Hello,

We are fitting out an army training area with unmanned transport and need a four-wheeled military ground robot: an electric carrier with a flat deck, which also carries our autonomy equipment during trials. We expect to take 25 a year. It is a premium product, and reliability comes before price.

It must carry 500 kg over forest tracks, mud and stones. Empty, but with our equipment, it may weigh 650 kg. It must fit the site's trailer: 2250 mm long, 1400 mm wide and 2000 mm high, antennas included. It has to turn round in a lane 2.5 m wide. Laden, we need 18 km/h on the level, 10 degree slopes without a time limit, and short 25 degree slopes, on which it must also park. One wheel must be able to stand on a 100 mm stone, laden, without another lifting. Ground clearance is 160 mm.

A charge should last eight hours of light duty. Two people must be able to change a battery in 15 minutes with the deck still loaded. Hull and drives must reach IP65; the trial equipment on the deck need not.

Our equipment is a lidar, stereo and thermal cameras, a computer and radios, about 100 W together. It must run for four hours with the vehicle switched off, and we will rearrange it often with hand tools. The lidar must see over everything but masts and antennas.

People work nearby, so anyone must be able to stop it from either side, and it must stop if the radio link fails. A dead vehicle must be towable.

It shares spares with the site's quad bikes: 25x10-12 tyres on rims with four studs on a 137 mm circle. Trailers use a 50 mm ball to ISO 1103. The chargers are for 51.8 V batteries and give 30 A.

We understand that you have the usual special-vehicle workshop, with machining, fabrication, painting and assembly, and outside suppliers for castings, forgings, mouldings, gears, rubber, extrusions, heat treatment, printing and electronics.

Regards,
Project lead, systems integration

**Design reasoning**

## What 500 kg on rough ground asks

I specify 509 kg empty, but an estimate by groups is heavier: hull and ends 138, panels 27, packs 76, electrics 28, deck kit 38 and four corners of 66 make 571 kg. I work with the larger figure. Laden, that is 1071 kg, or 10.5 kN and 2.6 kN a wheel. The sprung part is 807 kg, or 2.0 kN a wheel. For shocks I take 4 g at full bump: 7.9 kN a wheel.

## Turning in the lane, and where the motors go

| Choice | Alternative | Why it loses |
|---|---|---|
| Skid steering | All wheels steered by 35 degrees | The inner wheels turn about a point 575/tan 35 = 820 mm to their side; the outer tyres sweep about 4.1 m, and the lane is 2.5 m |
| A geared motor at each wheel | Hull motors with chains | A laden turn needs 480 Nm a wheel: 6.4 kN of chain pull on a 150 mm sprocket, beside mud |
| Two 5:1 planetary stages | One 25:1 stage | With an 18-tooth sun the ring needs 432 teeth: 648 mm at module 1.5, more than the tyre |
| Four swing arms | Rigid axles | On the 100 mm stone another wheel lifts |
| Battery bay across the middle | Packs in a narrow hull over the axles | They would stand 137 mm higher and take the controllers' room |

Motor, reducer and hub lie in line. The motors' tails end 62 mm from the middle plane, so opposite drives clear each other by 124 mm at a track of 1000 mm.

## Torque at each wheel

The motor gives 11 Nm rated and 34 Nm peak. Through 25:1 at 94%, that is 259 and 799 Nm. Rolling resistance is taken as 5% of weight.

| Laden case | Needed a wheel | Available |
|---|---|---|
| 10 degrees, steady | 186 Nm | 259 rated |
| 25 degrees, short | 390 Nm | 799 peak |
| Turn on the spot, scrub friction 0.5 | 0.5 x 2.6 kN x 1150/1000 x 0.3175 m = 480 Nm | 799 peak |
| Parked on 25 degrees | 352 Nm | 25 Nm brake x 25 = 625 |

The brake sits on the motor's tail, where it needs only a twenty-fifth of the wheel's torque. It is spring-applied, so lost power stops the vehicle.

At peak, each second-stage planet takes 165 Nm / 3 / 18 mm = 3.1 kN from the sun. On 24 mm of module 2 teeth that is about 210 MPa in bending and 1150 in flank pressure; case-hardened 16MnCr5 endures about 300, reversed, and 1500. The ring's flange is clamped by eight M10 bolts: 8 x 25 kN x 0.15 x 96 mm = 2.9 kNm of grip against 0.8. Two 32009 taper rollers carry the hub. The wheel's middle plane lies 2 mm outside the pair, so its load hardly overhangs.

## An arm that resists twist

The wheel's middle stands 257 mm outboard of the middle of the arm's box, so the 4 g shock twists it with 2.0 kNm. The 10 mm drive plate alone, 84 mm high at the pivot, would see about 725 MPa in shear. When a cheek and 5 mm straps close it into a box, the straps see 2.0 kNm / (2 x 84 x 65 x 5) = 37 MPa.

The spring has 12 mm wire and gives 90 N/mm. With 6 degrees of swing from the drawn position it holds 2.1 kN a wheel, about the laden load. From there the wheel has 58 mm up and 57 mm down. A bump stop touches at 9 to 10 degrees. At the 16 degree end the damper has 5 mm of stroke left.

## Hull and deck

Two 500 mm wide tubs over the axles meet the bay, and sheet of 6 and 8 mm is welded into one body. The packs ride in side drawers, so the deck stays loaded during a change. Each weighs 38 kg, on a pair of slides rated at 120 kg, and plugs itself into a funnelled socket.

The deck rails' centrelines lie 205 mm outside the tubs. With a quarter of the payload on one end of a cross tube, 1.23 kN x 205 mm / 6300 mm³ = 40 MPa at rest. A 4 g bump would make that 160, too much beside the welds, so a folded brace under each end leads the load to the tub's wall. Its foot shares two of the end frame's M10 bolts, which grip with 2 x 25 kN x 0.15 = 7.5 kN against 4.9. The upper one is pulled by 4.9 kN x 199 / 150 mm = 6.5 kN. Over the 16 mm from nut to web, that bends 60 mm of the 8 mm foot with 6.5 kN x 16 mm / 640 mm³ = 163 MPa if the web can turn, and with half of that, 81, if the brace's top holds it square; 6 mm sheet would see 289 or 144. The sheet yields at 160 to 190, so the braces must go from 8 to 10 mm before release, with longer bolts: that gives 104 MPa even if the web can turn. The test must also show that the feet stay straight. At full bump the tyre stays 27 mm clear of the brace.

Above the tubes lies a frame of 40 mm slotted profile. A welded rack would need drilling each time the equipment moves; here the nuts of mast and stereo camera slide along slots. The boxes and the lidar's cage stand on a 3 mm plate, where a new place still means new holes. The lidar starts 90 mm above the cage's roof.

## Processes for 25 a year

| Pieces | Material | Process and what it asks |
|---|---|---|
| Hull, panels, covers, plates, deck braces | 5052-H32 | Laser, press brake; flat blanks, constant thickness; the braces' M10 holes, 6.5 mm from the fold, are drilled after it |
| Arms, hitch | S355 | Laser, press brake, turning, MAG welding; pivot bored after welding |
| Motor guards | S235 | Laser, brake, welding |
| Deck tubes, guard tubes | 6061-T6 | Sawn, welded |
| Damper mounts; tail covers | 6061-T6 | Milled; turned |
| Deck frame, mast, cage | 6063-T6 profile | Sawn, drilled, tapped |
| Reducer housings and covers | 7075-T6 | Turned; all seats concentric |
| Suns, planets, planet pins | 16MnCr5 | Turned, teeth hobbed, case-hardened, ground |
| Rings, carriers, shafts, pivot pins | 42CrMo4 | Turned; inner teeth and hexagons broached |
| Lamp housings, camera holders | PA12 | Powder printing; no mould to pay for |
| Gaskets | EPDM foam | Laser; washers or a metal shoulder limit the squeeze to 36% |
| Springs; thrust caps | Spring steel; stainless 303 | Coiled with closed ends; turned |
| Lamp lenses; busbar | Acrylic; copper | Laser; sawn, drilled and tapped |

Motors, brakes, encoders, bearings, dampers, slides, packs, wheels and all electronics but the vehicle board are bought.

## Current, cables and stopping

Two 51.8 V, 80 Ah packs hold 8.3 kWh. The controllers limit the supply to 280 A. Each drive has a phase cable of 3 x 25 mm² and a signal cable. They leave the tub just above the pivot, hang in a loop that takes up the swing, and unplug at the drive.

Stop buttons sit at the right front and left rear. They and the radio's stop output open a two-channel relay, which drops the main contactor and the brakes' supply. Two contacts in the charging socket take 24 V from outside and open the brakes for towing.

The deck kit has its own 12.8 V, 40 Ah battery, charged from the hull.

## Assembly and service

1. Weld and coat the hull; fit drawers, glands, damper mounts and the electrics.
2. Build each reducer from the hub inward, then close it with the motor.
3. Bolt drive and guard to the arm, hang the arm between its lugs, and add the coil-over.
4. Fit the ends and the deck's braces, whose tops are set level with the washers on the hull's rim before their nuts are tightened. Then fit covers and lid, and screw the lid to the braces.
5. Add deck frame, kit and wheels; test brakes and stops on stands.

The vehicle board is reached through a small cover between two deck rails.

## Check against the brief

The model still lacks the 10 mm braces and the plate's long slots, sliding nuts and matching cage feet that this table calls for.

| Target | Verdict |
|---|---|
| 25 a year | Met: no part that we make needs a mould or a casting pattern |
| 500 kg payload | To be tested; in a 4 g bump the deck's cross tubes alone would see 160 MPa, too much beside their welds, so a bolted brace holds up each end; the test must show how much the tubes still take, and that the braces' feet stay straight, once made of 10 mm sheet |
| 650 kg empty | Met: 509 specified, 571 estimated |
| 2250 x 1400 x 2000 mm | Met: 2037 over tongue and lifting eyes, 1254, and 1793 at full droop |
| 2.5 m lane | Met for room: sweeps about 2.1 m; the motors' heat in a laden turn is to be tested |
| 18 km/h | Met: 4300 / 25 = 172 rpm, about 20 km/h; at 18, rolling takes 2.6 kW of the motors' 12 |
| Slopes and parking | Met on torque; grip and motor heating to be tested |
| 100 mm stone, laden | Met: 25 mm asked of each arm, 57 there |
| 160 mm clearance | To be tested laden: 183 under the guard's flange with round tyres, so they may squash by 23 at most |
| Eight hours | To be tested; allows 1.04 kW on average |
| Battery in 15 minutes | To be tested |
| Kit for four hours | Met: 512 Wh / 104 W = 4.9 h, until cold or age takes 19% of the charge |
| Kit rearranged with hand tools | Met for the stereo camera; to be tested for mast and thermal camera, as brackets must come off first; missed for the boxes and the lidar's cage, which need new holes in their plate. Before release it must get rows of long slots with sliding nuts that tighten from above, and the cage feet to suit them; the slots' pitch and direction are still to be worked out, as the boxes' ears stand 118 to 214 mm apart and the cross rails stop a nut under the plate, and the plate's stiffness is then to be checked |
| Lidar's view | Met: its window starts at 1245 mm; the next highest unit, but for masts and antennas, ends at 1155 |
| IP65, hull and drives | To be tested |
| Stops; towing when dead | Provided; to be tested, also that the radio's stop output opens when its link fails |
| Tyres, studs, ball, charger | Met in size: 25x10-12, 4 on 137 mm, 50 mm ISO 1103, 51.8 V and 30 A; the quads' rim bore and offset must still be compared with our 75 and 30 mm |
| Premium cost level | Not costed |
| Reliability | Not shown: weld fatigue and bearing life must be worked out, then proved laden on forest tracks |

I accept these trade-offs:
- A laden turn on the spot needs nearly twice the rated torque, so it must be short.
- Empty, the arms have only 18 mm of droop, enough for a stone of about 70 mm.
These points stay open:
- Ten screws seal each drawer's cover and slow a battery change. If it takes over 15 minutes, latches must replace them.
- The last 33 mm of each motor's tail cover stand outside the guard, where stones can strike; the guard must grow by that much.
- The kit fills most of the deck; bulky cargo means lifting it off, with mast and cameras, which leaves level rails over 950 x 1180 mm. The buyer must still say whether cargo and kit ride together.

design.py (build123d, millimetres) builds the pieces and their assembly, and ends with product, the parts list, where each made piece names the folder of its shop programs. Its other words: bodies: what moves as one, the first standing still; joins: how the copies of a body hold; joints: a tree, each at 0 in the pose drawn; stops: copies that meet at the end of a range; loops: pins that close a linkage; couples: gears, screws, belts and cables; rolls: how it runs on the floor; springs: their two ends; cables: drawn only; order: each copy with the way it comes from, and how far; show: about six seconds of the product at work; along: threaded on before the wire is fixed; bends: pressed aside as the other moves; carries: the load of its use; yearly: how many are made in a year; spec: the ratings, loads, sizes and flows of such a product; drives: what moves each axis; tools: tool points with their payload. Part 1 of 5:

FILE: design.py
"""Four-wheeled, skid-steered electric carrier robot with an autonomy kit on its deck.

x points to the robot's right and y forward. The front end is the rear end turned half round.
"""

import functools
from math import acos, atan2, cos, degrees, hypot, pi, radians, sin, tan

from build123d import *


# ---------------------------------------------------------------- Threads and screws
PITCH = {3: 0.5, 4: 0.7, 5: 0.8, 6: 1, 8: 1.25, 10: 1.5, 12: 1.75, 16: 1.5, 20: 1.5, 25: 1.5, 32: 1.5, 40: 1.5}  # from M16: glands and sockets
CLEAR = {3: 3.4, 4: 4.5, 5: 5.5, 6: 6.6, 8: 9, 10: 11, 12: 13, 20: 20.5, 32: 32.5}
SINK = 2.24  # ISO 10642 head, in diameters
WASHER = {6: (6.4, 12, 1.6), 8: (8.4, 16, 1.6)}  # ISO 7089; they lie in the gaskets and limit their squeeze
WASHER_GRIP = 0.5  # the foam keeps them from dropping out
LARGE_WASHER = {6: (6.4, 18, 1.6), 20: (21, 60, 4)}  # ISO 7093
BONDED_SEAL = {6: (6.7, 11, 2.5), 10: (10.7, 16, 1.5)}  # steel washers with a rubber lip
RIVET_NUT, RIVET_SINK = {6: (9, 15), 8: (11, 17)}, 1.2  # hole and length; depth of the countersunk head
FLATS = {5: 8, 6: 10, 8: 13, 10: 16, 12: 18, 20: 30}
NUT_H = {5: 4.7, 6: 5.2, 8: 6.8, 10: 8.4, 12: 10.8, 20: 18}

# ---------------------------------------------------------------- Axes
WHEELBASE, TRACK, TYRE_D, TYRE_W = 1150, 1000, 635, 254
ARM_L, ARM_DROP, ARM_RANGE = 335, 14, (-4, 16)
AXLE_Y, AXLE_Z = WHEELBASE / 2, TYRE_D / 2
PIVOT_Y, PIVOT_Z = AXLE_Y - ARM_L * cos(radians(ARM_DROP)), AXLE_Z + ARM_L * sin(radians(ARM_DROP))
PAYLOAD_KG = 500

# ---------------------------------------------------------------- Hull: a battery bay across the middle, and a tub over each axle
HULL_T, HULL_R, RIM_T, GASKET_T, GASKET_GAP = 6, 10, 8, 2.5, WASHER[8][2]  # the foam is squeezed 36%
BAY_X, BAY_Y, BELLY_Z, SHELF_Z, HULL_TOP = 500, 180, 345, 545, 840
TUB_X, TUB_Y, TUB_Z = 250, 595, 500
RIM_W = 32
BAY_WINDOW, SHELF_WINDOW = (450, 230, 685), (110, 160)  # width, height, level
LID_SCREWS = [(232, 520), (232, 350), (232, 165), (385, 162), (491, 80)]  # one quarter
SIDE_GLAND_X, SWITCH_Y, SWITCH_Z, SWITCH_D = 405, 265, 785, 22.5  # 22 mm panel hole, IEC 60947-5-1
MAIN_GLANDS, STOP_GLAND = [(SIDE_GLAND_X, SWITCH_Z - 19), (SIDE_GLAND_X, SWITCH_Z + 19)], (-SIDE_GLAND_X, SWITCH_Z)
BAY_VENT = (0, 460)  # in each bulkhead, level with the packs
END_GLAND_Z, END_GLAND_XS = 720, (-160, -105, -55, 55, 105, 160)
FLOOR_GLAND_Y, PHASE_GLAND_X, SIGNAL_GLAND_X = 240, 85, 35
SIDE_T, SIDE_EAR_Y, SIDE_EAR_Z = 8, 215, 542
SWITCH_EAR, SWITCH_ROOM = (310, 738), 64  # backs the fender round the switch
RIB_T, RIB_DEPTH = 12, 50  # behind each damper mount
SIDE_SCREWS = [(200, 560), (200, 820)]  # fender to side frame
COVER_T, COVER_Y, COVER_SCREW_YS = 3, 179, (56, 169)  # a screw every 113 at most keeps the foam squeezed between them
DRAWER_Z, HATCH_Z = (338, 537), (540, 785)
DRAWER_WINDOW, HATCH_WINDOW = (160, 364, 519), (150, 566, 762)  # half width, bottom, top
DRAWER_SCREW_ZS, HATCH_SCREW_ZS = (355, 528), (556, 773)
TRAY_X, TRAY_Y, TRAY_Z, TRAY_H = (76, 498), 140, 366, 85
SLIDE, SLIDE_Z, SLIDE_TRAVEL, GUIDE_H = (420, 53, 19), 398, 470, 30  # telescopic slide: length, height, width
SLIDE_SCREW_XS, TRAY_SCREW_XS = (120, 390, 460), (110, 286, 462)  # slide to hull, tray to slide
PACK, PACK_X, PACK_SCREWS, PACK_GRIP = (418, 273.6, 147), 80, [(180, 72), (440, 72)], (120, 32)  # grip: width, depth
PACK_POLE, PACK_SOCKET, SOCKET_X = (36, 30), (124, 44, 70), 44  # pole: from the middle, height
PACK_PLUGS = [(-PACK_POLE[0], 28, 36), (0, 16, 30), (PACK_POLE[0], 28, 36)]  # place, diameter, length: the pilot in the middle makes last
PLUG_PLAY, FUNNEL = 1, 3  # with the plugs' chamfers the socket catches a pack that is 5 off

# ---------------------------------------------------------------- Ends. Face: (x, height). Hood: (x, way up the slope from the crease)
NOSE_Y, CREASE_Z, SLOPE = 938, 772, 14
PANEL_T, PANEL_R, FRAME_T, FRAME_R = 2, 2, 8, 12
HOOD_L = 343
TUBE_D, TUBE_WALL, TUBE_LIFT = 20, 2, 8
TUBE_FACE, TUBE_HOOD = [(233, 382), (233, 620), (372, 686)], [(472, 120), (472, 340)]
PANEL_FACE = [(0, 518), (82, 518), (100, 499), (100, 395), (221, 395), (221, 628), (360, 694)]
HOOD_NOTCH, TRIM_W, TRIM_T = [(122, HOOD_L), (110, 283)], 10, 5
PANEL_HOOD = [(460, 125), (460, HOOD_L), *HOOD_NOTCH, (0, HOOD_NOTCH[1][1])]
FRAME_FACE = [(0, 524), (86, 524), (106, 502), (106, 378), (240, 378), (318, 456), (318, 606), (350, 638), (448, 638)]
FRAME_HOOD = [(503, 105), (503, 340), (60, 340), (60, 305), (0, 305)]
FRAME_LAMP_X, FRAME_LAMP = (141, 353), [(213, 629), (353, 696)]
FRAME_VENT = [(353, 125), (428, 165), (428, 252), (235, 252), (235, 52), (141, 52)]
FACE_SCREWS = [(200, 601), (174, 614), (212, 435), (188, 409)]
HOOD_SCREWS = [(165, 324), (224, 324), (419, 318), (445, 292), (407, 126), (383, 101)]
VENT_W, VENT_TOP, VENTS = 6, 240, [(255, 65), (306, 96), (337, 111), (385, 156), (414, 178)]
EYE_AT, EYE_HOLE = (121, 607), 48
CAMERA_Z, CAMERA_HOLE, CAMERA_PCD, CAMERA_COVER = 708, 44, 58, (72, 661, 190)  # cover: half width, bottom, length on the hood
PUCK_AT, BUTTON_AT = (0, 75), (210, 98)
HOOD_RAIL, HOOD_RAIL_AT, HOOD_RAIL_HOLES = (20, 160, 8), (160, 130), 55
LAMP = [(214, 634), (350, 698), (350, 764), (145, 764)]
CHEVRON = [(268, 750), (175, 750), (173, 744), (220, 654), (241, 664), (213, 720)]
LAMP_SCREWS = [(337, 741), (274, 758), (213, 758), (158, 757), (186, 698)]
POD_AT, POD_TURN, POD_BODY, POD_FACE = (290, 714), 26, (68, 36), (82, 50)
LAMP_DEPTH, LAMP_WALL, LAMP_LEAD_AT, STRIP_AT, STRIP_TURN = 38, 3, (232, 705), (203, 706), -62
FENDER_X, FENDER_CORNER, FENDER_TURN, FENDER_TOP = 510, 456, 57, 855
FENDER_FACE = [(245, 395), (298, 395), (328, 425), (328, 601), (355, 630)]
FENDER_INNER = [(384, 678), (245, 612)]
FENDER_STRIP = [(394, 0.5), (484, 116), (484, HOOD_L)]
FENDER_FACE_SCREWS, FENDER_HOOD_SCREWS = [(411, 742), (411, 712), (277, 507), (277, 477)], [(494, 252), (494, 214)]
ARCH_AT, ARCH_R, ARCH_FOOT = (600, 420), 382, 510
WING_T, WING_Y, WING_BOLT_Y, WING_BOLT_ZS = 6, 520, 548, (545, 670, 800)
WING_GUSSET = (150, 410)  # depth and foot
WING_NOTCH, WING_LEAD = (625, 75), (680, 740)  # level and depth of the lamp's room, hole for the antenna leads
HITCH_T, TONGUE_T, HITCH_Z, TONGUE_W, BALL_Y = 15, 20, 394, 60, 997
HITCH_W, HITCH_KNEE, HITCH_TOP = 244, 456, 556  # the plate spans from wing to wing
HITCH_SCREWS = [(205, 470), (205, 505), (205, 540)]

# ---------------------------------------------------------------- Swing arm: (u from the pivot to the axle, v up)
PIN_D, PIN_BORE, PIN_PLAY, CHROME = 40, 21, 0.05, 0.02
CAP_D, CAP_T, CAP_LIP, CAP_SEAT, PIVOT_SEAL = 66, 4, (61, 5), 1, (54, 2.5)  # lip: bore, length
BUSH, BUSH_FLANGE = (44, 26), (53, 2)
PIVOT_TUBE_D, PIVOT_TUBE_X = 60, (188, 332)
LUG_T, LUG_R, LUG_FOOT, LUG_TAB, TAB_PLAY, ARM_PLAY = 15, 40, -50, (45, 95), 0.2, 0.1
PLATE_X, PLATE_T, PLATE_R, PLATE_NOSE_R = 280, 10, 110, 42
CHEEK_X, CHEEK_T, BOX_L, STRAP_T = 198, 6, 230, 5
GUSSET_AT, GUSSET_ANGLE, GUSSET_T, GUSSET_L, GUSSET_WAIST, GUSSET_TOE = (216, 35), 45, 6, 110, 30, 6
EYE_ON_ARM, EYE_ON_HULL, EYE_W, EYE_D = (195, 70), (440, 780), 26, 30
DAMPER_X = PLATE_X + PLATE_T + EYE_W / 2 + 0.1
CLEVIS_T, CLEVIS_R, CLEVIS_W, CLEVIS_SPAN = 6, 9, 40, 52
MOUNT, MOUNT_R, MOUNT_BELOW, MOUNT_SCREW_AT, MOUNT_THREAD = (82, 70, 72), 6, 22, (22, -6), (10, 22)
SHOULDER, SHOULDER_THREAD, SHOULDER_HOLE = (12, 50), (10, 18), 12.1  # ISO 7379 screw
SPRING_WIRE, SPRING_OD, SPRING_COILS, SPRING_SEAT, SPRING_PRELOAD = 12, 76, 9, 61, 16  # 90 N/mm: the laden arm stands at 6 degrees
DAMPER_OPEN, DAMPER_STROKE = 375.5, 76  # between its eyes
BUFFER_AT, BUFFER_D, BUFFER_L, PAD, PAD_U = (222, 418), (50, 36), 70, (50, 10), 170  # it touches at 10 degrees, and with the spring takes 4 g at 16

# ---------------------------------------------------------------- Motor guard
GUARD_X, GUARD_T, GUARD_R, GUARD_APOTHEM, GUARD_FACETS, GUARD_STEP, GUARD_START = 95, 2, 2, 129, 9, 20, 28
GUARD_HOLE_D, GUARD_HOLE_XS = 19, (121, 153.5, 186, 218.5, 251)
GUARD_FLANGE_T, GUARD_FLANGE_R, GUARD_FLANGE_FACETS, GUARD_SCREW_R, GUARD_SCREW_ANGLES = 4, 106, 7, 117, (-2, -47, -92)

# ---------------------------------------------------------------- Wheel drive. Stations are distances from the robot's middle plane.
SUN_Z, PLANET_Z, RING_Z, PLANETS = 18, 27, 72, 3
MODULE, FACE_W = {1: 1.5, 2: 2}, {1: 14, 2: 24}  # by stage
STAGE_RATIO, BACKLASH, END_PLAY = 1 + RING_Z / SUN_Z, 0.1, 0.5
ORBIT = {stage: m * (SUN_Z + PLANET_Z) / 2 for stage, m in MODULE.items()}
NEEDLE = {1: (12, 18, 12), 2: (20, 26, 20)}  # HK1212, HK2020
PIN_HEAD_D, PIN_HEAD_T, UNDERCUT = {1: 22, 2: 30}, 2.5, (1.1, 0.3)  # undercut: for the grinding wheel
PIN_SHANK, PLANET_LIP, TOOTH_CHAMFER = {1: 10, 2: 18}, {1: 1.5, 2: 2}, 1  # the pins and the needle cups are pressed in to a shoulder
PIN_PRESS, HEX_PLAY = 0.03, 0.04  # planet pins and dowel; the hexagons carry the torque
CARRIER_D, CARRIER_T, HEX, CARRIER_SCREW = {1: 90, 2: 120}, {1: 12, 2: 20}, {1: 24, 2: 36}, (8, 16)
MOTOR_X, MOTOR_D, MOTOR_L = 284, 160, 150
MOTOR_SPIGOT, MOTOR_PCD, MOTOR_SHAFT, MOTOR_KEY = 110, 145, (22, 36), 6  # key to DIN 6885
SPIGOT_L, MOTOR_ORING, MOTOR_ORING_SEAT = 5, (MOTOR_SPIGOT, 2), (2.6, 1.5)  # seat: width, depth
MOTOR_FLANGE, MOTOR_FLUTE, MOTOR_THREAD, MOTOR_SEAL = 12, 14, (8, 16), (25, 40, 7)
MOTOR_RATED, MOTOR_PEAK, MOTOR_RPM, GEAR_EFFICIENCY = 11, 34, 4300, 0.94  # Nm, Nm, rpm
MOTOR_PLUG_X, MOTOR_WELL, MOTOR_SOCKET, MOTOR_PLUG_L = 162, (50, 14), (40, 13), 58  # the sockets pass through the arm's plate
TAIL_PLUG_X, TAIL_SPOT, TAIL_SOCKET, TAIL_PLUG_L = 82, (24, 1.5), (16, 14), 36
BRAKE, BRAKE_PCD, ENCODER, ENCODER_PCD = (120, 42), 104, (44, 16), 54
TAIL_D, TAIL_L, TAIL_WALL, TAIL_FLOOR, TAIL_FLANGE, TAIL_PCD, TAIL_SEAL_D = 136, 72, 7, 4, 6, 150, 130
FLANGE_D, BARREL_D, NOSE_D, RING_D, SPIGOT_D = 210, 186, 100, 170, 165
DRIVE_PCD, DRIVE_BOLTS, DRIVE_THREAD, DOWEL, DOWEL_HOLE = 192, 8, (10, 16), (8, 24), 8.1
CASE_THREAD, CASE_SINK = (6, 13), (11, 6.5)  # four screws keep the reducer shut when it is off the arm
HOUSING_X, HOUSING_FLANGE, BARREL_END, CONE_END, NOSE_END = 326, 24, 425, 462, 515  # the nose lies inside the wheel
COVER_FLOOR, COVER_ROOM, PLUG_X, PLUG_THREAD, PLUG_ANGLES = 12, 128, 304, 14, (90, 180, 270)  # breather, level and drain
ORING_X, ORING_SEAT, COVER_ORING, RING_ORING = 333, (4, 2.4), (150, 3), (165, 3)  # seat: width, depth
RING_FLANGE, COVER_SEAT, RING_SEAT, RING_RELIEF, OIL_WAY = 8, 155, 154, 150, 8  # the second ring is the first one's sleeve
COVER_PLAY, RING_PRESS = 0.1, 0.09  # at its loosest, the first ring's fit holds 2.5 times its peak torque
RING_X = {1: 341, 2: 373, 3: 399}  # the rings lie between these
PLANET_X = {stage: RING_X[stage] + 1 for stage in MODULE}
CARRIER_X = {stage: PLANET_X[stage] + FACE_W[stage] + END_PLAY for stage in MODULE}
SUN_X, SUN_HUB, SUN_BORE_L, SUN_RELIEF, SET_SCREW_AT = 290, (38, 36), 33, 3, 15
BEARING, BEARING_XS, CUP_W = (45, 75, 20), (430, 478), 15.5  # 32009
CUP_PRESS, CONE_PRESS = 0.09, 0.012  # the cups stay tight in the aluminium to 115 C; the journals are k6
SEAL, SEAL_X, LOCKNUT = (58, 80, 10), 500, (65, 10)  # cassette seal, KM9
HUB_X, HUB_D, HUB_T, HUB_SPIGOT, STUD_PCD = 517, 170, 13, (75, 30), 137  # wheel face 4 x M12 on 137
HUB_HOLLOW, STUD_HOLE = (40, 22), 13

# ---------------------------------------------------------------- Wheel: (radius, distance from its middle plane)
RIM_DISC, RIM_DISC_T = HUB_X + HUB_T - TRACK / 2, 4
BEAD = [(152, 78), (152, 97), (156, 101), (171, 101)]  # 12 x 8 rim
SIDEWALL, CARCASS_R, TYRE_WALL = (215, 120), 304, 8
CARCASS_SHOULDER, TREAD_SHOULDER, CROWN_ANGLE = [(250, 122), (278, 109)], [(258, TYRE_W / 2), (290, 115)], 15
TREAD_PITCHES = 11
LUGS = [  # one side of one pitch: (way round the tyre, across)
    [(-22, -10), (-4, -20), (10, -8), (30, -10), (32, 6), (10, 22), (-8, 20)],
    [(38, 22), (54, 20), (70, 48), (88, 62), (80, 74), (56, 60)],
    [(118, 34), (140, 30), (150, 50), (176, 48), (176, 66), (158, 80), (136, 70)],
    [(8, 72), (24, 70), (34, 100), (36, 130), (16, 130), (14, 104)],
    [(70, 92), (92, 86), (98, 130), (76, 130)],
    [(128, 94), (150, 96), (156, 130), (134, 130)],
]

# ---------------------------------------------------------------- Deck
LID_T, LID_X = 6, 507
BRACE_T, BRACE_R, BRACE_Y, BRACE_W = 8, 12, 572, 40  # under the cross tubes' ends; y of the web's inner face, and the flanges' flat width
BRACE_FOOT, BRACE_TIP, BRACE_RELIEF, BRACE_SCREWS = 650, (480, 812), 3, [(300, 532), (415, 532)]  # the tip clears the tyre at full bump
SERVICE_Y, SERVICE_COVER, SERVICE_WINDOW, SERVICE_SCREW_AT = 483, (250, 124), (200, 104), (112, 35)  # over the vehicle board
LID_Z = HULL_TOP + RIM_T + GASKET_GAP
PROFILE, DECK_WALL = 40, 4  # 40 x 40 profile with 8 mm slots
DECK_Z = LID_Z + LID_T
RAIL_Z = DECK_Z + PROFILE * 1.5
DECK_TOP = RAIL_Z + PROFILE / 2
RAIL_X, RAIL_Y, STUB_X = 455, 570, 540
CROSS_YS, RAIL_SCREW_YS = (-RAIL_Y, -400, -200, 200, 400, RAIL_Y), (-470, 0, 470)
SLOT_FLOOR, SLOT_LIP, CORE_D = 9.5, 4.3, 6.8
LASHING_END, LASHING_SIDE = (457, 4), 520  # x and height over the tube's middle; x on the stubs
KIT_T, KIT_X, KIT_Y, KIT_ACCESS = 3, 425, (-490, 420), 18  # the lid is unscrewed through the plate
KIT_SCREWS = [(x, y) for x in (-412, 412) for y in CROSS_YS[1:-1]]
KIT_Z = DECK_TOP + KIT_T
MAST_L, MAST_PLATE_T, WHITE_AT, BLACK_D = 618, 6, (62, 38), 40  # the white radio's place from the mast's axis
WHIP_X, WHIP_YS, WHIP_L, WHIP_BRACKET_SCREWS = -555, (-705, -648), 465, [(-530, -580), (-530, -560)]
CAGE_P, CAGE_X, CAGE_Y, CAGE_H = 30, 135, (-155, 295), 181
CAGE_LONG_Z, CAGE_CROSS_ZS = 166, (60, 134)
CAGE_LEAD, LEAD_HOLE = (0, -100), 16
CAGE_SCREWS = [(x, y) for x in (-CAGE_X, CAGE_X) for y in CAGE_Y]
CAGE_TOP = KIT_Z + CAGE_H + KIT_T
LIDAR_POST, LIDAR_POST_THREAD, LIDAR_POST_AT, LIDAR_PLATE, LIDAR_PCD = (22, 78), (6, 16), 38, (112, 12), 100
KNOB_AT, KIT_PUCK_AT = (105, 295), (-398, -350)
BAR_L, BAR_SCREW_X, THERMAL_SCREW_X, BAR_BRACKET_X, THERMAL_Z = 168, 50, 41, 68, 31
STEREO_L, STEREO_Z, STEREO_FOOT_X, STEREO_SCREW_X, STEREO_SHELF = 118, 978, 110, 35, 34
TRIPOD = (6.35, 1.27)  # 1/4-20 UNC camera thread

# ---------------------------------------------------------------- Electrics: size, and x, y, turn on what carries them
EAR, EAR_T = 7, 3
SHELF_UNITS = {
    "Pack fuse": ((100, 36, 34), [(-160, -60, 0), (160, -60, 0)]),
    "Logic fuse": ((64, 26, 26), [(340, -70, 0)]),
    "Charge fuse": ((64, 26, 26), [(-160, -125, 0)]),
    "Contactor": ((66, 66, 72), [(340, 70, 90)]),
    "Fuse block": ((130, 56, 40), [(150, 90, 0)]),
    "Converter 24 V": ((160, 80, 45), [(-380, -85, 0)]),
    "Converter 12 V": ((160, 80, 45), [(-380, 85, 0)]),
    "Kit charger": ((130, 56, 40), [(135, -125, 0)]),
    "Brake release": ((70, 44, 30), [(0, 130, 0)]),
}
TRAY_UNITS = {"Safety relay": (166, 70, 45), "Video computer": (166, 90, 50), "Radio": (166, 90, 36)}
KIT_UNITS = {
    "Network switch": ((190, 110, 96), [(-95, -350, 0)]),
    "Junction box": ((104, 110, 104), [(82, -400, 90)]),
    "Power box": ((200, 130, 92), [(300, -260, 0)]),
    "Connector shell": ((200, 70, 56), [(300, 0, 0)]),
    "Survey antenna": ((120, 120, 26), [(-330, -230, 90)]),
    "Kit computer": ((196, 236, 150), [(0, -40, 90)]),
    "Kit battery": ((170, 236, 150), [(0, 190, 90)]),
}
BUSBAR, BUSBAR_AT, BUSBAR_FEET, BUSBAR_TERMINALS, INSULATOR = (230, 30, 8), (-160, 92), 102, range(-77, 78, 22), (26, 25)
PALM, BARREL_AT, BARREL = (18, 4), (0, -20), (16, 20)  # cable lug
CONTROLLER, CONTROLLER_AT, CONTROLLER_HOLES = (170, 150, 55), (300, 660), (75, 68)
CONTROL_TRAY, CONTROL_TRAY_Y, TRAY_ROWS, TRAY_FEET, BOBBIN = (290, 270, 5), 420, (-70, 63), (128, 118), (20, 15)
BOARD, BOARD_HOLES, STANDOFF_H = (150, 100, 1.6), (70, 45), 10
BOARD_SUPPLY, BOARD_LINK, BOARD_PACKS, BOARD_PLUG_XS, BOARD_PLUG_Y = (-67, -21), (-67, 21), (67, 0), (-48, -20, 20, 48), 42
UNIT_SIZE = {**TRAY_UNITS, **{name: size for name, (size, _) in {**SHELF_UNITS, **KIT_UNITS}.items()}, "Motor controller": CONTROLLER}
TOP, PORT_L, PHASE_CABLE, SIGNAL_CABLE = None, 10, 23, 8
PORTS = {  # keyed sockets: on the top at x and y, or on the wall that faces that angle, along it and up; and the lead's diameter
    "Motor controller": {"phases": (TOP, CONTROLLER_AT[0] - FLOOR_GLAND_Y, 0, PHASE_CABLE), "signals": (TOP, 20, 0, SIGNAL_CABLE),
                         "release": (TOP, -25, 0, 4), "bus": (TOP, -50, 0, 5), "plus": (0, -20, 41, 10), "minus": (0, 20, 41, 10)},
    "Video computer": {"supply": (TOP, 76, 0, 6), "board": (TOP, 76, 24, 6), "deck": (TOP, 76, -24, 6), "radio": (TOP, -76, 24, 6),
                       "camera 1": (TOP, -76, 9, 6), "camera 2": (TOP, -76, -6, 6), "antenna 1": (TOP, -76, -21, 6), "antenna 2": (TOP, -76, -36, 6)},
    "Radio": {"stop": (TOP, -76, 24, 4), "computer": (TOP, -76, -24, 6), "whip 1": (TOP, 76, 12, 3), "whip 2": (TOP, 76, -12, 3)},
    "Network switch": {"computer": (270, -75, 64, 5), "deck": (270, -35, 47, 5), "supply": (270, 5, 64, 5), "white radio": (270, 45, 47, 5),
                       "black radio": (0, 30, 28, 6)},
    "Junction box": {"data in": (180, -22, 34, 6), "charge in": (180, 22, 34, 7), "data out": (90, 30, 37, 5), "charge out": (270, 20, 40, 7)},
    "Power box": {"computer": (0, 30, 37, 6), "lidar": (180, -30, 40, 6), "charge": (180, 30, 40, 7), "battery": (90, 50, 40, 7), "switch": (270, -50, 27, 5)},
    "Kit battery": {"power": (270, -40, 82, 7)},
    "Kit computer": {"supply": (270, -50, 62, 6), "lidar supply": (270, 10, 92, 6), "right stub": (270, 70, 122, 3), "left stub": (90, -70, 122, 3),
                     "thermal": (90, 20, 37, 4), "stereo": (90, -20, 52, 4), "survey": (90, 70, 22, 3), "puck": (90, 50, 22, 3), "network": (180, 60, 62, 5)},
}


# ================================================================ Patterns and features
BASE, HANG = (Align.CENTER, Align.CENTER, Align.MIN), (Align.CENTER, Align.CENTER, Align.MAX)
HOOD = Plane(Pos(0, CREASE_Z, 0) * Rot(SLOPE - 90, 0, 0))  # the hood's outer face, seen from the end face


def polar(r, angle):
    return r * cos(radians(angle)), r * sin(radians(angle))


def ring_of(d, count, start=0):
    return [polar(d / 2, start + 360 * k / count) for k in range(count)]


def pairs(points):
    return [(s * x, y) for x, y in points for s in (1, -1)]


def fours(points):
    return [(sx * x, sy * y) for x, y in points for sy in (1, -1) for sx in (1, -1)]


def whole(half):
    """A symmetric outline from its right half."""
    points = [p for p in half if p[0]]
    return points + [(-x, y) for x, y in reversed(points)]


def ears(size, x=0, y=0, turn=0):
    """The two fixing holes of a boxed unit."""
    dx, dy = polar(size[0] / 2 + EAR, turn)
    return [(x + dx, y + dy), (x - dx, y - dy)]


def unit_holes(units):
    return [p for size, spots in units.values() for spot in spots for p in ears(size, *spot)]


def setback(r, angle):
    """From a sheet's sharp corner to where a bend of outer radius r begins."""
    return r * tan(radians(angle / 2))


def hood_z(depth, below=0):
    """Height of the hood, that far behind the end face."""
    return CREASE_Z + depth * tan(radians(SLOPE)) - below / cos(radians(SLOPE))


def polygon(points, r=0):
    """A face that looks along +z, with corners of radius r."""
    face = Face(Wire.make_polygon(points))
    face = face.fillet_2d(r, face.vertices()) if r else face
    return face if face.normal_at().Z > 0 else -face


def outline(points, r=0):
    add(polygon(points, r))


def window(points, r=0):
    add(polygon(points, r), mode=Mode.SUBTRACT)


def span(x0, x1, y0, y1):
    return [(x0, y0), (x1, y0), (x1, y1), (x0, y1)]


def holes(d, points):
    with Locations(*points):
        Circle(d / 2, mode=Mode.SUBTRACT)


def turned(profile, mode=Mode.ADD):
    """Revolves a profile of (radius, z)."""
    revolve(Plane.XZ * polygon(profile), Axis.Z, mode=mode)


def sunk(profile, plane, points):
    """Cuts a round hollow of (radius, z) at each point of a plane."""
    tool = Solid.revolve(Plane.XZ * polygon(profile), 360, Axis.Z)
    add([plane.location * Pos(x, y) * tool for x, y in points], mode=Mode.SUBTRACT)


def drilled(d, depth, plane, points):
    sunk(span(0, d / 2, -depth, 0), plane, points)


def tap_drill_depth(d, depth):
    return depth + 3 * PITCH[d]


def tapped(d, depth, plane, points):
    """Blind threads, with the tap drill's run-on and point."""
    core, deep = (d - PITCH[d]) / 2, tap_drill_depth(d, depth)
    sunk([(0, 0), (d / 2, 0), (d / 2, -depth), (core, -depth), (core, -deep), (0, -deep - 0.6 * core)], plane, points)


def countersunk(d, depth, plane, points, deeper=0):
    head, hole = SINK * d / 2 + deeper, CLEAR[d] / 2
    sunk([(0, 0), (head, 0), (hole, hole - head), (hole, -depth), (0, -depth)], plane, points)


def radial(r, z, angle):
    """The plane that touches a cylinder of radius r at that angle and height."""
    return Plane((*polar(r, angle), z), x_dir=(0, 0, 1), z_dir=(*polar(1, angle), 0))


def bend(plane, a, b, angle, t, r):
    """Bends the sheet that lies on a plane along a-b, up for a positive angle. Gives the plane of the flange, which lies left of a-b."""
    start, end = plane.from_local_coords(a), plane.from_local_coords(b)
    root, lift = Plane(start, x_dir=end - start, z_dir=plane.z_dir), t + r if angle > 0 else -r
    section = Plane(start, x_dir=root.x_dir, z_dir=-root.y_dir) * polygon(span(0, (end - start).length, 0, t))
    revolve(section, Axis(start + root.z_dir * lift, root.x_dir * angle), abs(angle))
    return Plane(root.location * Pos(0, 0, lift) * Rot(angle, 0, 0) * Pos(0, 0, -lift))


def gear_outline(module, teeth, tip, root, thinner):
    """Involute teeth of 20 degrees, the first on +x; tip and root in modules from the pitch circle."""
    pitch = module * teeth / 2
    base, outer, inner = pitch * cos(radians(20)), pitch + tip * module, pitch - root * module

    def half(r):
        roll = acos(min(base / r, 1))
        return degrees((pi * module / 2 - thinner) / 2 / pitch + tan(radians(20)) - radians(20) - tan(roll) + roll)

    low, step = max(base, inner), 360 / teeth
    flanks = [(low, (low + pitch) / 2, pitch), (pitch, (pitch + outer) / 2, outer)] if teeth < RING_Z else [(low, pitch, outer)]
    edges = []
    for a in (k * step for k in range(teeth)):
        for side in (-1, 1):
            edges += [Edge.make_three_point_arc(*[polar(r, a + side * half(r)) for r in radii]) for radii in flanks]
            if inner < base:
                edges.append(Edge.make_line(polar(inner, a + side * half(base)), polar(base, a + side * half(base))))
        edges.append(Edge.make_line(polar(outer, a - half(outer)), polar(outer, a + half(outer))))
        edges.append(Edge.make_line(polar(inner, a + half(low)), polar(inner, a + step - half(low))))
    with BuildSketch() as s:
        add(Face(Wire(edges)))
    return s.sketch


@functools.cache
def spur_outline(stage, teeth):
    return gear_outline(MODULE[stage], teeth, 1, 1.25, BACKLASH)


def ring_outline(stage):
    return gear_outline(MODULE[stage], RING_Z, 1.25, 1, -BACKLASH)


def profile_section(size):
    """Outline and hollows of the slotted profile; the 30 mm one is the 40 mm one scaled."""
    f, half = size / PROFILE, PROFILE / 2
    lip = half - SLOT_LIP
    slot = [(half, 4), (lip, 4), (lip, 10), (12.3, 10), (SLOT_FLOOR, 7.2)]
    side = [(half, 1.5 - half), *[(x, -y) for x, y in slot], *reversed(slot), (half, half - 1.5)]
    quarters = [lambda x, y: (x, y), lambda x, y: (-y, x), lambda x, y: (-x, -y), lambda x, y: (y, -x)]
    rim = [q(f * x, f * y) for q in quarters for x, y in side]
    voids = [[q(f * x, f * y) for x, y in span(12.8, 17.6, 12.8, 17.6)] for q in quarters]
    return rim, voids, CORE_D if size == PROFILE else 5


@functools.cache
def profile_sketch(size):
    rim, voids, core = profile_section(size)
    with BuildSketch() as s:
        outline(rim)
        for void in voids:
            window(void)
        holes(core, [(0, 0)])
    return s.sketch


def core_thread(size):
    return 8 if size == PROFILE else 6


def head_room(size):
    """Diameter and depth of the counterbore that lets a screw's head down to the slot's floor."""
    return 14.5 if size == PROFILE else 11, size / 2 - SLOT_FLOOR * size / PROFILE


def cross_holes(size, angle, zs, both_sides=False):
    points = [(z, 0) for z in zs]
    drilled(CLEAR[core_thread(size)], size, radial(size / 2, 0, angle), points)
    for a in (angle, angle + 180)[: 1 + both_sides]:
        drilled(*head_room(size), radial(size / 2, 0, a), points)


# ================================================================ Hull
SOCKET_SCREWS = [(s * x, y) for s in (1, -1) for x, y in ears(PACK_SOCKET, SOCKET_X, 0, 90)]
SLIDE_SCREWS = [(x, SLIDE_Z) for x in SLIDE_SCREW_XS]
GUIDE_T = BAY_Y - HULL_T - TRAY_Y - SLIDE[2]
CAP_XS = (PIVOT_TUBE_X[0] - BUSH_FLANGE[1] - ARM_PLAY, PIVOT_TUBE_X[1] + BUSH_FLANGE[1] + ARM_PLAY)
LUG_XS = (CAP_XS[0] - CAP_T - LUG_T, CAP_XS[1] + CAP_T)


def cover_screws(levels):
    return pairs([(y, z) for z in levels for y in COVER_SCREW_YS] + [(COVER_SCREW_YS[-1], sum(levels) / 2)])


COVER_SCREWS = cover_screws(DRAWER_SCREW_ZS) + cover_screws(HATCH_SCREW_ZS)


def make_belly():
    with BuildPart() as p:
        with BuildSketch():
            Rectangle(2 * BAY_X, 2 * (BAY_Y - HULL_T))
            holes(5, SOCKET_SCREWS)
            holes(16, [(0, 0)])  # drain
        extrude(amount=HULL_T)
    return p.part


def make_shelf():
    with BuildPart() as p:
        with BuildSketch():
            Rectangle(2 * BAY_X, 2 * (BAY_Y - HULL_T))
            RectangleRounded(*SHELF_WINDOW, 15, mode=Mode.SUBTRACT)
            holes(5, unit_holes(SHELF_UNITS))
            holes(6, [(BUSBAR_AT[0] + s * BUSBAR_FEET, BUSBAR_AT[1]) for s in (1, -1)])
        extrude(amount=HULL_T)
    return p.part


def make_bulkhead():
    width, height, level = BAY_WINDOW
    with BuildPart() as p:
        with BuildSketch():
            outline(span(-BAY_X, BAY_X, BELLY_Z, HULL_TOP))
            with Locations((0, level)):
                RectangleRounded(width, height, 20, mode=Mode.SUBTRACT)
            with Locations(*pairs([(x + LUG_T / 2, PIVOT_Z + sum(LUG_TAB) / 2) for x in LUG_XS])):
                Rectangle(LUG_T + TAB_PLAY, LUG_TAB[1] - LUG_TAB[0] + TAB_PLAY, mode=Mode.SUBTRACT)
            holes(25, [*MAIN_GLANDS, BAY_VENT])
            holes(20, [STOP_GLAND])
            holes(CLEAR[6], pairs(SLIDE_SCREWS))
        extrude(amount=HULL_T)
    return p.part


def make_tub():
    """A channel; y runs from the bulkhead to the end."""
    flat, root = TUB_X - HULL_T - HULL_R, TUB_Z + HULL_T + HULL_R
    with BuildPart() as p:
        with BuildSketch():
            outline(span(-flat, flat, BAY_Y, TUB_Y))
            holes(CLEAR[32], pairs([(PHASE_GLAND_X, FLOOR_GLAND_Y)]))
            holes(20, pairs([(SIGNAL_GLAND_X, FLOOR_GLAND_Y)]))
            holes(8, pairs([BUFFER_AT]))
            holes(6, [(x, CONTROL_TRAY_Y + y) for x, y in fours([TRAY_FEET])])
        extrude(amount=HULL_T)
        for side, start, end in ((1, TUB_Y, BAY_Y), (-1, BAY_Y, TUB_Y)):
            wall = bend(Plane.XY, (side * flat, start), (side * flat, end), 90, HULL_T, HULL_R)
            with BuildSketch(wall):
                Rectangle(TUB_Y - BAY_Y, HULL_TOP - root, align=Align.MIN)
                for d, points in (
                    (CLEAR[10], [(WING_BOLT_Y, z) for z in WING_BOLT_ZS]),
                    (CLEAR[10], [(EYE_ON_HULL[0] + y, EYE_ON_HULL[1] + z) for y, z in pairs([MOUNT_SCREW_AT])]),
                    (6, [(CONTROLLER_AT[0] + y, CONTROLLER_AT[1] + z) for y, z in fours([CONTROLLER_HOLES])]),
                ):
                    holes(d, [(abs(y - start), z - root) for y, z in points])
            extrude(amount=HULL_T)
    return p.part


def make_tub_end():
    with BuildPart() as p:
        with BuildSketch() as s:
            outline(span(HULL_T - TUB_X, TUB_X - HULL_T, TUB_Z + HULL_T, HULL_TOP))
            fillet(s.vertices().group_by(Axis.Y)[0], HULL_R + 0.5)
            holes(20, [(x, END_GLAND_Z) for x in END_GLAND_XS])
        extrude(amount=HULL_T)
    return p.part


def side_openings():
    for half, bottom, top in (DRAWER_WINDOW, HATCH_WINDOW):
        window(span(-half, half, bottom, top), 3)


def make_side_frame():
    with BuildPart() as p:
        with BuildSketch():
            outline(whole([(BAY_Y, BELLY_Z), (BAY_Y, SIDE_EAR_Z - 20), (SIDE_EAR_Y, SIDE_EAR_Z), (SIDE_EAR_Y, SWITCH_EAR[1] - 40), SWITCH_EAR, (SWITCH_EAR[0], HULL_TOP)]))
            holes(SWITCH_ROOM, pairs([(SWITCH_Y, SWITCH_Z)]))
            side_openings()
            holes(6, pairs(SIDE_SCREWS) + COVER_SCREWS)
        extrude(amount=SIDE_T)
    return p.part


def hull_plan(inset):
    x, y, arm_x, arm_y = BAY_X + SIDE_T - inset, BAY_Y - inset, TUB_X - inset, TUB_Y - inset
    return whole([(arm_x, -arm_y), (arm_x, -y), (x, -y), (x, y), (arm_x, y), (arm_x, arm_y)])


def make_top_rim():
    with BuildPart() as p:
        with BuildSketch():
            outline(hull_plan(0), 2)
            window(hull_plan(RIM_W), 10)
            holes(8, fours(LID_SCREWS))
        extrude(amount=RIM_T)
    return p.part


def make_lid_gasket():
    with BuildPart() as p:
        with BuildSketch():
            outline(hull_plan(2), 2)
            window(hull_plan(RIM_W), 10)
            holes(WASHER[8][1] - WASHER_GRIP, fours(LID_SCREWS))
        extrude(amount=GASKET_T)
    return p.part


def make_tub_rib():
    """Leads the damper's moment into floor and rim. x is the distance from the robot's middle, y the height."""
    wall, floor, corner = TUB_X - HULL_T, TUB_Z + HULL_T, HULL_R + 1
    with BuildPart() as p:
        with BuildSketch():
            outline([(wall, floor + corner), (wall, HULL_TOP), (TUB_X - RIM_W, HULL_TOP), (wall - RIB_DEPTH, EYE_ON_HULL[1]), (wall - RIB_DEPTH, floor), (wall - corner, floor)])
        extrude(amount=RIB_T)
    return p.part


def pivot_lug(level):
    """Its foot reaches from the belly up to the next plate that backs it, and a tab places it in the bulkhead. The bolt has 1 of room in its hole."""
    foot, top, (low, high) = BAY_Y - PIVOT_Y, level - PIVOT_Z, LUG_TAB
    with BuildPart() as p:
        with BuildSketch():
            with BuildLine():
                Polyline(polar(LUG_R, -80), (foot, LUG_FOOT), (foot, low), (foot - HULL_T, low), (foot - HULL_T, high), (foot, high), (foot, top), (foot + 12, top),
                         polar(LUG_R, 40))
                ThreePointArc(polar(LUG_R, 40), (LUG_R, 0), polar(LUG_R, -80))
            make_face()
            holes(PIN_BORE, [(0, 0)])
        extrude(amount=LUG_T)
    return p.part


def make_inner_pivot_lug():
    return pivot_lug(TUB_Z)


def make_outer_pivot_lug():
    return pivot_lug(SHELF_Z + HULL_T)


MOUNT_SLOT = (DAMPER_X - TUB_X - EYE_W / 2 - 0.1, DAMPER_X - TUB_X + EYE_W / 2 + 0.1)
SHOULDER_SEAT = MOUNT[0] + 0.2 - SHOULDER[1]  # the screw tightens here, with its head just clear


def make_damper_mount():
    """A clevis block; z runs from the tub's wall along the bolt, and y up."""
    length, width, height = MOUNT
    with BuildPart() as p:
        with BuildSketch():
            outline(span(-width / 2, width / 2, -MOUNT_BELOW, height - MOUNT_BELOW), MOUNT_R)
        extrude(amount=length)
        with BuildSketch(Plane.XY.offset(MOUNT_SLOT[0])):
            outline(span(-width, width, -MOUNT_BELOW, EYE_D / 2 + 3))
        extrude(amount=MOUNT_SLOT[1] - MOUNT_SLOT[0], mode=Mode.SUBTRACT)
        drilled(SHOULDER_HOLE, length - SHOULDER_SEAT, Plane.XY.offset(length), [(0, 0)])
        tapped(*SHOULDER_THREAD, Plane.XY.offset(SHOULDER_SEAT), [(0, 0)])
        tapped(*MOUNT_THREAD, -Plane.XY, [(x, -y) for x, y in pairs([MOUNT_SCREW_AT])])
    return p.part


def make_side_gasket():
    with BuildPart() as p:
        with BuildSketch():
            outline(span(-COVER_Y, COVER_Y, BELLY_Z + 1, HATCH_Z[1]), 4)
            side_openings()
            holes(WASHER[6][1] - WASHER_GRIP, COVER_SCREWS)
        extrude(amount=GASKET_T)
    return p.part


def side_cover(levels, screw_zs):
    with BuildPart() as p:
        with BuildSketch():
            outline(span(-COVER_Y, COVER_Y, *levels), 5)
            holes(CLEAR[6], cover_screws(screw_zs))
        extrude(amount=COVER_T)
    return p.part


def make_hatch():
    return side_cover(HATCH_Z, HATCH_SCREW_ZS)


def make_drawer_front():
    return side_cover(DRAWER_Z, DRAWER_SCREW_ZS)


COVER_X = BAY_X + SIDE_T + GASKET_GAP
TRAY_SCREWS = [(x, SLIDE_Z - TRAY_Z) for x in TRAY_SCREW_XS]


def make_drawer_tray():
    flat, root, (back, front) = TRAY_Y - 2 * COVER_T, 2 * COVER_T, TRAY_X
    with BuildPart() as p:
        with BuildSketch():
            outline(span(back, front, -flat, flat))
        extrude(amount=COVER_T)
        for side, start, end in ((1, back, front), (-1, front, back)):
            wall = bend(Plane.XY, (start, side * flat), (end, side * flat), 90, COVER_T, COVER_T)
            with BuildSketch(wall):
                Rectangle(front - back, TRAY_H - root, align=Align.MIN)
                holes(CLEAR[6], [(abs(x - start), z - root) for x, z in PACK_SCREWS + TRAY_SCREWS])
            extrude(amount=COVER_T)
    return p.part


def make_drawer_guide():
    """Welded to a bulkhead, it holds a slide in line with the opening."""
    with BuildPart() as p:
        with BuildSketch():
            outline(span(TRAY_X[0], TRAY_X[0] + SLIDE[0], -GUIDE_H / 2, GUIDE_H / 2), 3)
            holes(CLEAR[6], [(x, 0) for x in SLIDE_SCREW_XS])
        extrude(amount=GUIDE_T)
    return p.part


# ================================================================ Ends: x across, y the height, z outward from the end face
PANEL_SET, FRAME_SET = setback(PANEL_T + PANEL_R, 90 - SLOPE), setback(PANEL_T + FRAME_T + FRAME_R, 90 - SLOPE)
CAMERA_SCREWS = [(x, CAMERA_Z + y) for x, y in ring_of(CAMERA_PCD, 8)]
RAIL_SCREWS = [(HOOD_RAIL_AT[0], HOOD_RAIL_AT[1] + s * HOOD_RAIL_HOLES) for s in (1, -1)]


def flipped(points, side):
    return [(side * x, y) for x, y in points]


def pod_window(side):
    with Locations(Location((side * POD_AT[0], POD_AT[1]), side * POD_TURN)):
        RectangleRounded(POD_BODY[0] + 1, POD_BODY[1] + 1, 4, mode=Mode.SUBTRACT)


def make_end_frame():
    face, top, edge = Plane.XY.offset(-PANEL_T - FRAME_T), CREASE_Z - FRAME_SET, FRAME_FACE[-1][0]
    inner, outer = FRAME_LAMP_X
    with BuildPart() as p:
        with BuildSketch(face):
            outline(whole([*FRAME_FACE, (edge, top), (outer, top), *reversed(FRAME_LAMP), (inner, top)]))
            holes(6, pairs(FACE_SCREWS + FENDER_FACE_SCREWS))
            holes(CLEAR[20], pairs([EYE_AT]))
            holes(CAMERA_HOLE, [(0, CAMERA_Z)])
            holes(3, CAMERA_SCREWS)
        extrude(amount=FRAME_T)
        for x0, x1 in ((-edge, -outer), (-inner, inner), (outer, edge)):
            bend(face, (x0, top), (x1, top), SLOPE - 90, FRAME_T, FRAME_R)
        with BuildSketch(HOOD.offset(-PANEL_T - FRAME_T)):
            outline(whole([(inner, FRAME_SET), *reversed(FRAME_VENT), (outer, FRAME_SET), (edge, FRAME_SET), *FRAME_HOOD]))
            holes(6, pairs(HOOD_SCREWS + FENDER_HOOD_SCREWS + [BUTTON_AT]))
            holes(5, pairs(RAIL_SCREWS))
            holes(CLEAR[12], [PUCK_AT])
        extrude(amount=FRAME_T)
        countersunk(8, FRAME_T, Plane.XY.offset(-PANEL_T), pairs(HITCH_SCREWS))
    return p.part


def make_inner_wing():
    """x is the distance from the robot's middle, y the height."""
    face, (level, depth), below = NOSE_Y - PANEL_T - FRAME_T, WING_NOTCH, PANEL_T + FRAME_T
    crest = HOOD_L - 13
    with BuildPart() as p:
        with BuildSketch():
            outline([(WING_Y, TUB_Z), (NOSE_Y - WING_GUSSET[0], TUB_Z), (face, WING_GUSSET[1]), (face, level), (NOSE_Y - depth, level),
                     (NOSE_Y - depth, hood_z(depth, below)), (NOSE_Y - crest, hood_z(crest, below)), (TUB_Y, HULL_TOP - 4), (WING_Y, HULL_TOP - 4)])
            holes(CLEAR[10], [(WING_BOLT_Y, z) for z in WING_BOLT_ZS])
            holes(LEAD_HOLE, [WING_LEAD])
        extrude(amount=WING_T)
    return p.part


def tube_path():
    """The centre line of the guard tube, from the left bottom corner across and up the right side."""
    knee = (TUBE_FACE[-1][0], CREASE_Z + setback(TUBE_LIFT, 90 - SLOPE))
    face = [Vector(x, y, TUBE_LIFT) for x, y in [(-TUBE_FACE[0][0], TUBE_FACE[0][1]), *TUBE_FACE, knee]]
    return face + [HOOD.from_local_coords((x, y, TUBE_LIFT)) for x, y in TUBE_HOOD]


def tube_cuts(k, side=1):
    """Length k of that path: its own plane, its length, and the normals of its two mitres in that plane."""
    path = [Vector(side * v.X, v.Y, v.Z) for v in tube_path()]
    ways = [Vector(0, -1, 0), *[(b - a).normalized() for a, b in zip(path, path[1:])]]
    before, way, after = (ways + ways[-1:])[k : k + 3]
    plane = Plane(path[k], x_dir=before - way * before.dot(way), z_dir=way)
    return plane, (path[k + 1] - path[k]).length, [plane.to_local_coords(path[k] + v + way).normalized() for v in (before, after)]


def guard_tube(k, side=1):
    _, length, (start, end) = tube_cuts(k, side)
    with BuildPart() as p:
        with BuildSketch(Plane.XY.offset(-TUBE_D)):
            Circle(TUBE_D / 2)
            Circle(TUBE_D / 2 - TUBE_WALL, mode=Mode.SUBTRACT)
        extrude(amount=length + 2 * TUBE_D)
        split(bisect_by=Plane((0, 0, 0), z_dir=start), keep=Keep.TOP)
        split(bisect_by=Plane((0, 0, length), z_dir=end), keep=Keep.BOTTOM)
    return p.part


def make_bottom_tube():
    return guard_tube(0)


def make_upright_tube():
    return guard_tube(1)


def make_lamp_tube():
    return guard_tube(2)


def make_right_corner_tube():
    return guard_tube(3)


def make_left_corner_tube():
    return guard_tube(3, -1)


def make_right_hood_tube():
    return guard_tube(4)


def make_left_hood_tube():
    return guard_tube(4, -1)


def make_top_tube():
    return guard_tube(5)

def make_end_panel():
    face, top, edge = Plane.XY.offset(-PANEL_T), CREASE_Z - PANEL_SET, PANEL_FACE[-1][0]
    with BuildPart() as p:
        with BuildSketch(face):
            outline(whole([*PANEL_FACE, (edge, top)]))
            for side in (1, -1):
                window(flipped(CHEVRON, side), 1.5)
                pod_window(side)
            holes(CLEAR[6], pairs(FACE_SCREWS))
            holes(EYE_HOLE, pairs([EYE_AT]))
            holes(CAMERA_HOLE, [(0, CAMERA_Z)])
            holes(CLEAR[3], CAMERA_SCREWS + pairs(LAMP_SCREWS))
        extrude(amount=PANEL_T)
        bend(face, (-edge, top), (edge, top), SLOPE - 90, PANEL_T, PANEL_R)
        with BuildSketch(HOOD.offset(-PANEL_T)):
            outline(whole([(edge, PANEL_SET), *PANEL_HOOD]))
            for x, foot in pairs(VENTS):
                with Locations((x, (foot + VENT_TOP) / 2)):
                    SlotOverall(VENT_TOP - foot, VENT_W, rotation=90, mode=Mode.SUBTRACT)
            holes(CLEAR[6], pairs(HOOD_SCREWS + [BUTTON_AT]))
            holes(CLEAR[5], pairs(RAIL_SCREWS))
            holes(CLEAR[12], [PUCK_AT])
        extrude(amount=PANEL_T)
    return p.part


def make_right_fender():
    """One blank: the strip on the end face, the corner facet, the side with its arch, and the strip on the hood."""
    t, r, outer = PANEL_T, PANEL_R, PANEL_T + PANEL_R
    first, second = setback(outer, FENDER_TURN), setback(outer, 90 - FENDER_TURN)
    facet_l = (FENDER_X - FENDER_CORNER) / cos(radians(FENDER_TURN)) - first - second
    corner = (FENDER_X - FENDER_CORNER) * tan(radians(FENDER_TURN)) + second  # depth at which the side begins
    face, edge, low, high = Plane.XY.offset(-t), FENDER_CORNER - first, FENDER_FACE[-1][1], CREASE_Z - t - 0.5
    side = Plane((FENDER_X - t, 0, -NOSE_Y), x_dir=(0, 0, -1), z_dir=(1, 0, 0))  # x is minus the distance from the middle
    front, crest = corner - NOSE_Y, HOOD_L * cos(radians(SLOPE))
    arch_z = ARCH_AT[1] + (ARCH_R**2 - (front + ARCH_AT[0]) ** 2) ** 0.5
    arch_foot = (ARCH_R**2 - (ARCH_FOOT - ARCH_AT[1]) ** 2) ** 0.5 - ARCH_AT[0]
    fold = [(depth - NOSE_Y, hood_z(depth, outer)) for depth in (corner + 3, crest)]
    with BuildPart() as p:
        with BuildSketch(face) as s:
            outline([*FENDER_FACE, (edge, low), (edge, high), (FENDER_INNER[0][0], high), *FENDER_INNER])
            fillet(s.vertices().group_by(Axis.Y)[0], 3)
            holes(CLEAR[6], FENDER_FACE_SCREWS)
        extrude(amount=t)
        facet = bend(face, (edge, high), (edge, low), -FENDER_TURN, t, r)
        far_top, far_foot = (high - hood_z(corner, outer + 1), facet_l), (high - arch_z, facet_l)
        with BuildSketch(facet):
            outline([(0, 0), (high - low, 0), far_foot, far_top])
        extrude(amount=t)
        bend(facet, far_top, far_foot, FENDER_TURN - 90, t, r)
        with BuildSketch(side) as s:
            with BuildLine():
                Polyline((front, arch_z), (front, hood_z(corner, outer + 1)), *fold, (fold[1][0] + 4, fold[1][1] - 2), (fold[1][0] + 6, FENDER_TOP),
                         (-BAY_Y - 1, FENDER_TOP), (-BAY_Y - 1, ARCH_FOOT), (arch_foot, ARCH_FOOT))
                ThreePointArc((arch_foot, ARCH_FOOT), (-ARCH_AT[0], ARCH_AT[1] + ARCH_R), (front, arch_z))
            make_face()
            fillet(s.vertices().group_by(Axis.Y)[0], 3)
            holes(CLEAR[6], flipped(SIDE_SCREWS, -1))
            holes(SWITCH_D, [(-SWITCH_Y, SWITCH_Z)])
        extrude(amount=t)
        bend(side, *fold, -90, t, r)
        near, far = [HOOD.to_local_coords(side.from_local_coords(point)).Y for point in fold]
        with BuildSketch(HOOD.offset(-t)):
            outline([(FENDER_X - outer, far), (FENDER_X - outer, near), (FENDER_CORNER, FENDER_STRIP[0][1]), *FENDER_STRIP[:2], (FENDER_STRIP[2][0], far)])
            holes(CLEAR[6], FENDER_HOOD_SCREWS)
        extrude(amount=t)
    return p.part


def make_left_fender():
    right = make_right_fender()
    with BuildPart() as p:
        add(right)
        mirror(about=Plane.YZ, mode=Mode.REPLACE)
    return p.part


def make_camera_cover():
    half, bottom, length = CAMERA_COVER
    top = CREASE_Z - PANEL_SET
    with BuildPart() as p:
        with BuildSketch() as s:
            outline(span(-half, half, bottom, top))
            fillet(s.vertices().group_by(Axis.Y)[0], 5)
            holes(CAMERA_HOLE, [(0, CAMERA_Z)])
            holes(CLEAR[3], CAMERA_SCREWS)
        extrude(amount=PANEL_T)
        bend(Plane.XY, (-half, top), (half, top), SLOPE - 90, PANEL_T, PANEL_R + PANEL_T)
        with BuildSketch(HOOD) as s:
            outline(span(-half, half, PANEL_SET, length))
            fillet(s.vertices().group_by(Axis.Y)[-1], 5)
            holes(CLEAR[12], [PUCK_AT])
        extrude(amount=PANEL_T)
    return p.part


def make_hood_rail():
    with BuildPart() as p:
        with BuildSketch():
            RectangleRounded(*HOOD_RAIL[:2], 3)
        extrude(amount=HOOD_RAIL[2])
        countersunk(5, HOOD_RAIL[2], Plane.XY.offset(HOOD_RAIL[2]), [(0, s * HOOD_RAIL_HOLES) for s in (1, -1)])
    return p.part


def make_hood_trim():
    """A rubber bead round the hood's notch, where leads come out."""
    (mouth, top), (corner, foot) = HOOD_NOTCH
    edge = [(corner - 0.5, foot + 0.5), (mouth - 3, top - TRIM_W)]
    with BuildPart() as p:
        with BuildSketch():
            outline(whole([*edge, (edge[1][0] - TRIM_W, edge[1][1]), (corner - TRIM_W + 1.5, edge[0][1] + TRIM_W)]), 3)
        extrude(amount=TRIM_T)
    return p.part


def make_lamp_bezel():
    with BuildPart() as p:
        with BuildSketch():
            outline(LAMP, 4)
            window(CHEVRON, 1.5)
            pod_window(1)
            holes(CLEAR[3], LAMP_SCREWS)
        extrude(amount=PANEL_T)
    return p.part


def make_chevron_lens():
    with BuildPart() as p:
        with BuildSketch():
            outline(CHEVRON, 1.5)
            offset(amount=-0.15)
        extrude(amount=2 * PANEL_T)
    return p.part


def make_right_lamp_housing():
    with BuildPart() as p:
        with BuildSketch():
            outline(LAMP, 4)
        extrude(amount=-LAMP_DEPTH)
        with BuildSketch():
            outline(LAMP, 4)
            offset(amount=-LAMP_WALL)
            holes(11, LAMP_SCREWS)
        extrude(amount=LAMP_WALL - LAMP_DEPTH, mode=Mode.SUBTRACT)
        with BuildSketch():
            with Locations(LAMP_SCREWS[0]):
                Rectangle(12, 4, align=(Align.MIN, Align.CENTER))  # rib to the outer boss
        extrude(amount=-LAMP_DEPTH)
        drilled(2.3, 12, Plane.XY, LAMP_SCREWS)
        drilled(4, LAMP_DEPTH, Plane.XY, [(LAMP[0][0] + 3, LAMP[0][1] + 9)])  # drain
        drilled(CLEAR[5], LAMP_DEPTH, Plane.XY, [POD_AT])
        drilled(10, LAMP_DEPTH, Plane.XY, [LAMP_LEAD_AT])
    return p.part


def make_left_lamp_housing():
    right = make_right_lamp_housing()
    with BuildPart() as p:
        add(right)
        mirror(about=Plane.YZ, mode=Mode.REPLACE)
    return p.part


def make_hitch_plate():
    """Bolted behind the rear frame; it takes the pull out to the inner wings."""
    with BuildPart() as p:
        with BuildSketch():
            outline(whole([(TONGUE_W + 14, HITCH_Z - 14), (HITCH_W, HITCH_KNEE), (HITCH_W, HITCH_TOP)]), 8)
            holes(8, pairs(HITCH_SCREWS))
        extrude(amount=HITCH_T)
    return p.part


def make_hitch_tongue():
    """Welded all round to the hitch plate; y runs out through the opening."""
    reach = BALL_Y - NOSE_Y + PANEL_T + FRAME_T
    with BuildPart() as p:
        with BuildSketch() as s:
            outline(whole([(TONGUE_W, 0), (TONGUE_W, 45), (25, reach + 32)]))
            fillet(s.vertices().filter_by_position(Axis.Y, 1, 2 * reach), 10)
            holes(CLEAR[20], [(0, reach)])
        extrude(amount=TONGUE_T)
    return p.part


# ================================================================ Swing arm
PIVOT_TUBE_L = PIVOT_TUBE_X[1] - PIVOT_TUBE_X[0]
PIN_L, PIN_GROUND = CAP_XS[1] - CAP_XS[0] + 2 * CAP_SEAT, PIN_D - PIN_PLAY - 2 * CHROME
GUSSETS = [Pos(GUSSET_AT[0], s * GUSSET_AT[1]) * Rot(0, 0, s * GUSSET_ANGLE) * Pos(0, s * GUSSET_T / 2) for s in (1, -1)]
DRIVE_HOLES = ring_of(DRIVE_PCD, DRIVE_BOLTS, 180 / DRIVE_BOLTS)
GUARD_SCREWS = [polar(GUARD_SCREW_R, a) for a in GUARD_SCREW_ANGLES]
GUARD_W, GUARD_FLAT = PLATE_X - GUARD_FLANGE_T - GUARD_X, 2 * setback(GUARD_APOTHEM - GUARD_R, GUARD_STEP)
GUARD_BASE = Plane(radial(GUARD_APOTHEM, 0, GUARD_START).location * Pos(0, -GUARD_FLAT / 2))


def make_pivot_tube():
    inner, outer = BUSH[0] / 2, PIVOT_TUBE_D / 2
    with BuildPart() as p:
        turned([(inner + 0.5, 0), (outer - 1, 0), (outer, 1), (outer, PIVOT_TUBE_L - 1), (outer - 1, PIVOT_TUBE_L), (inner + 0.5, PIVOT_TUBE_L),
                (inner, PIVOT_TUBE_L - 0.5), (inner, 0.5)])
    return p.part
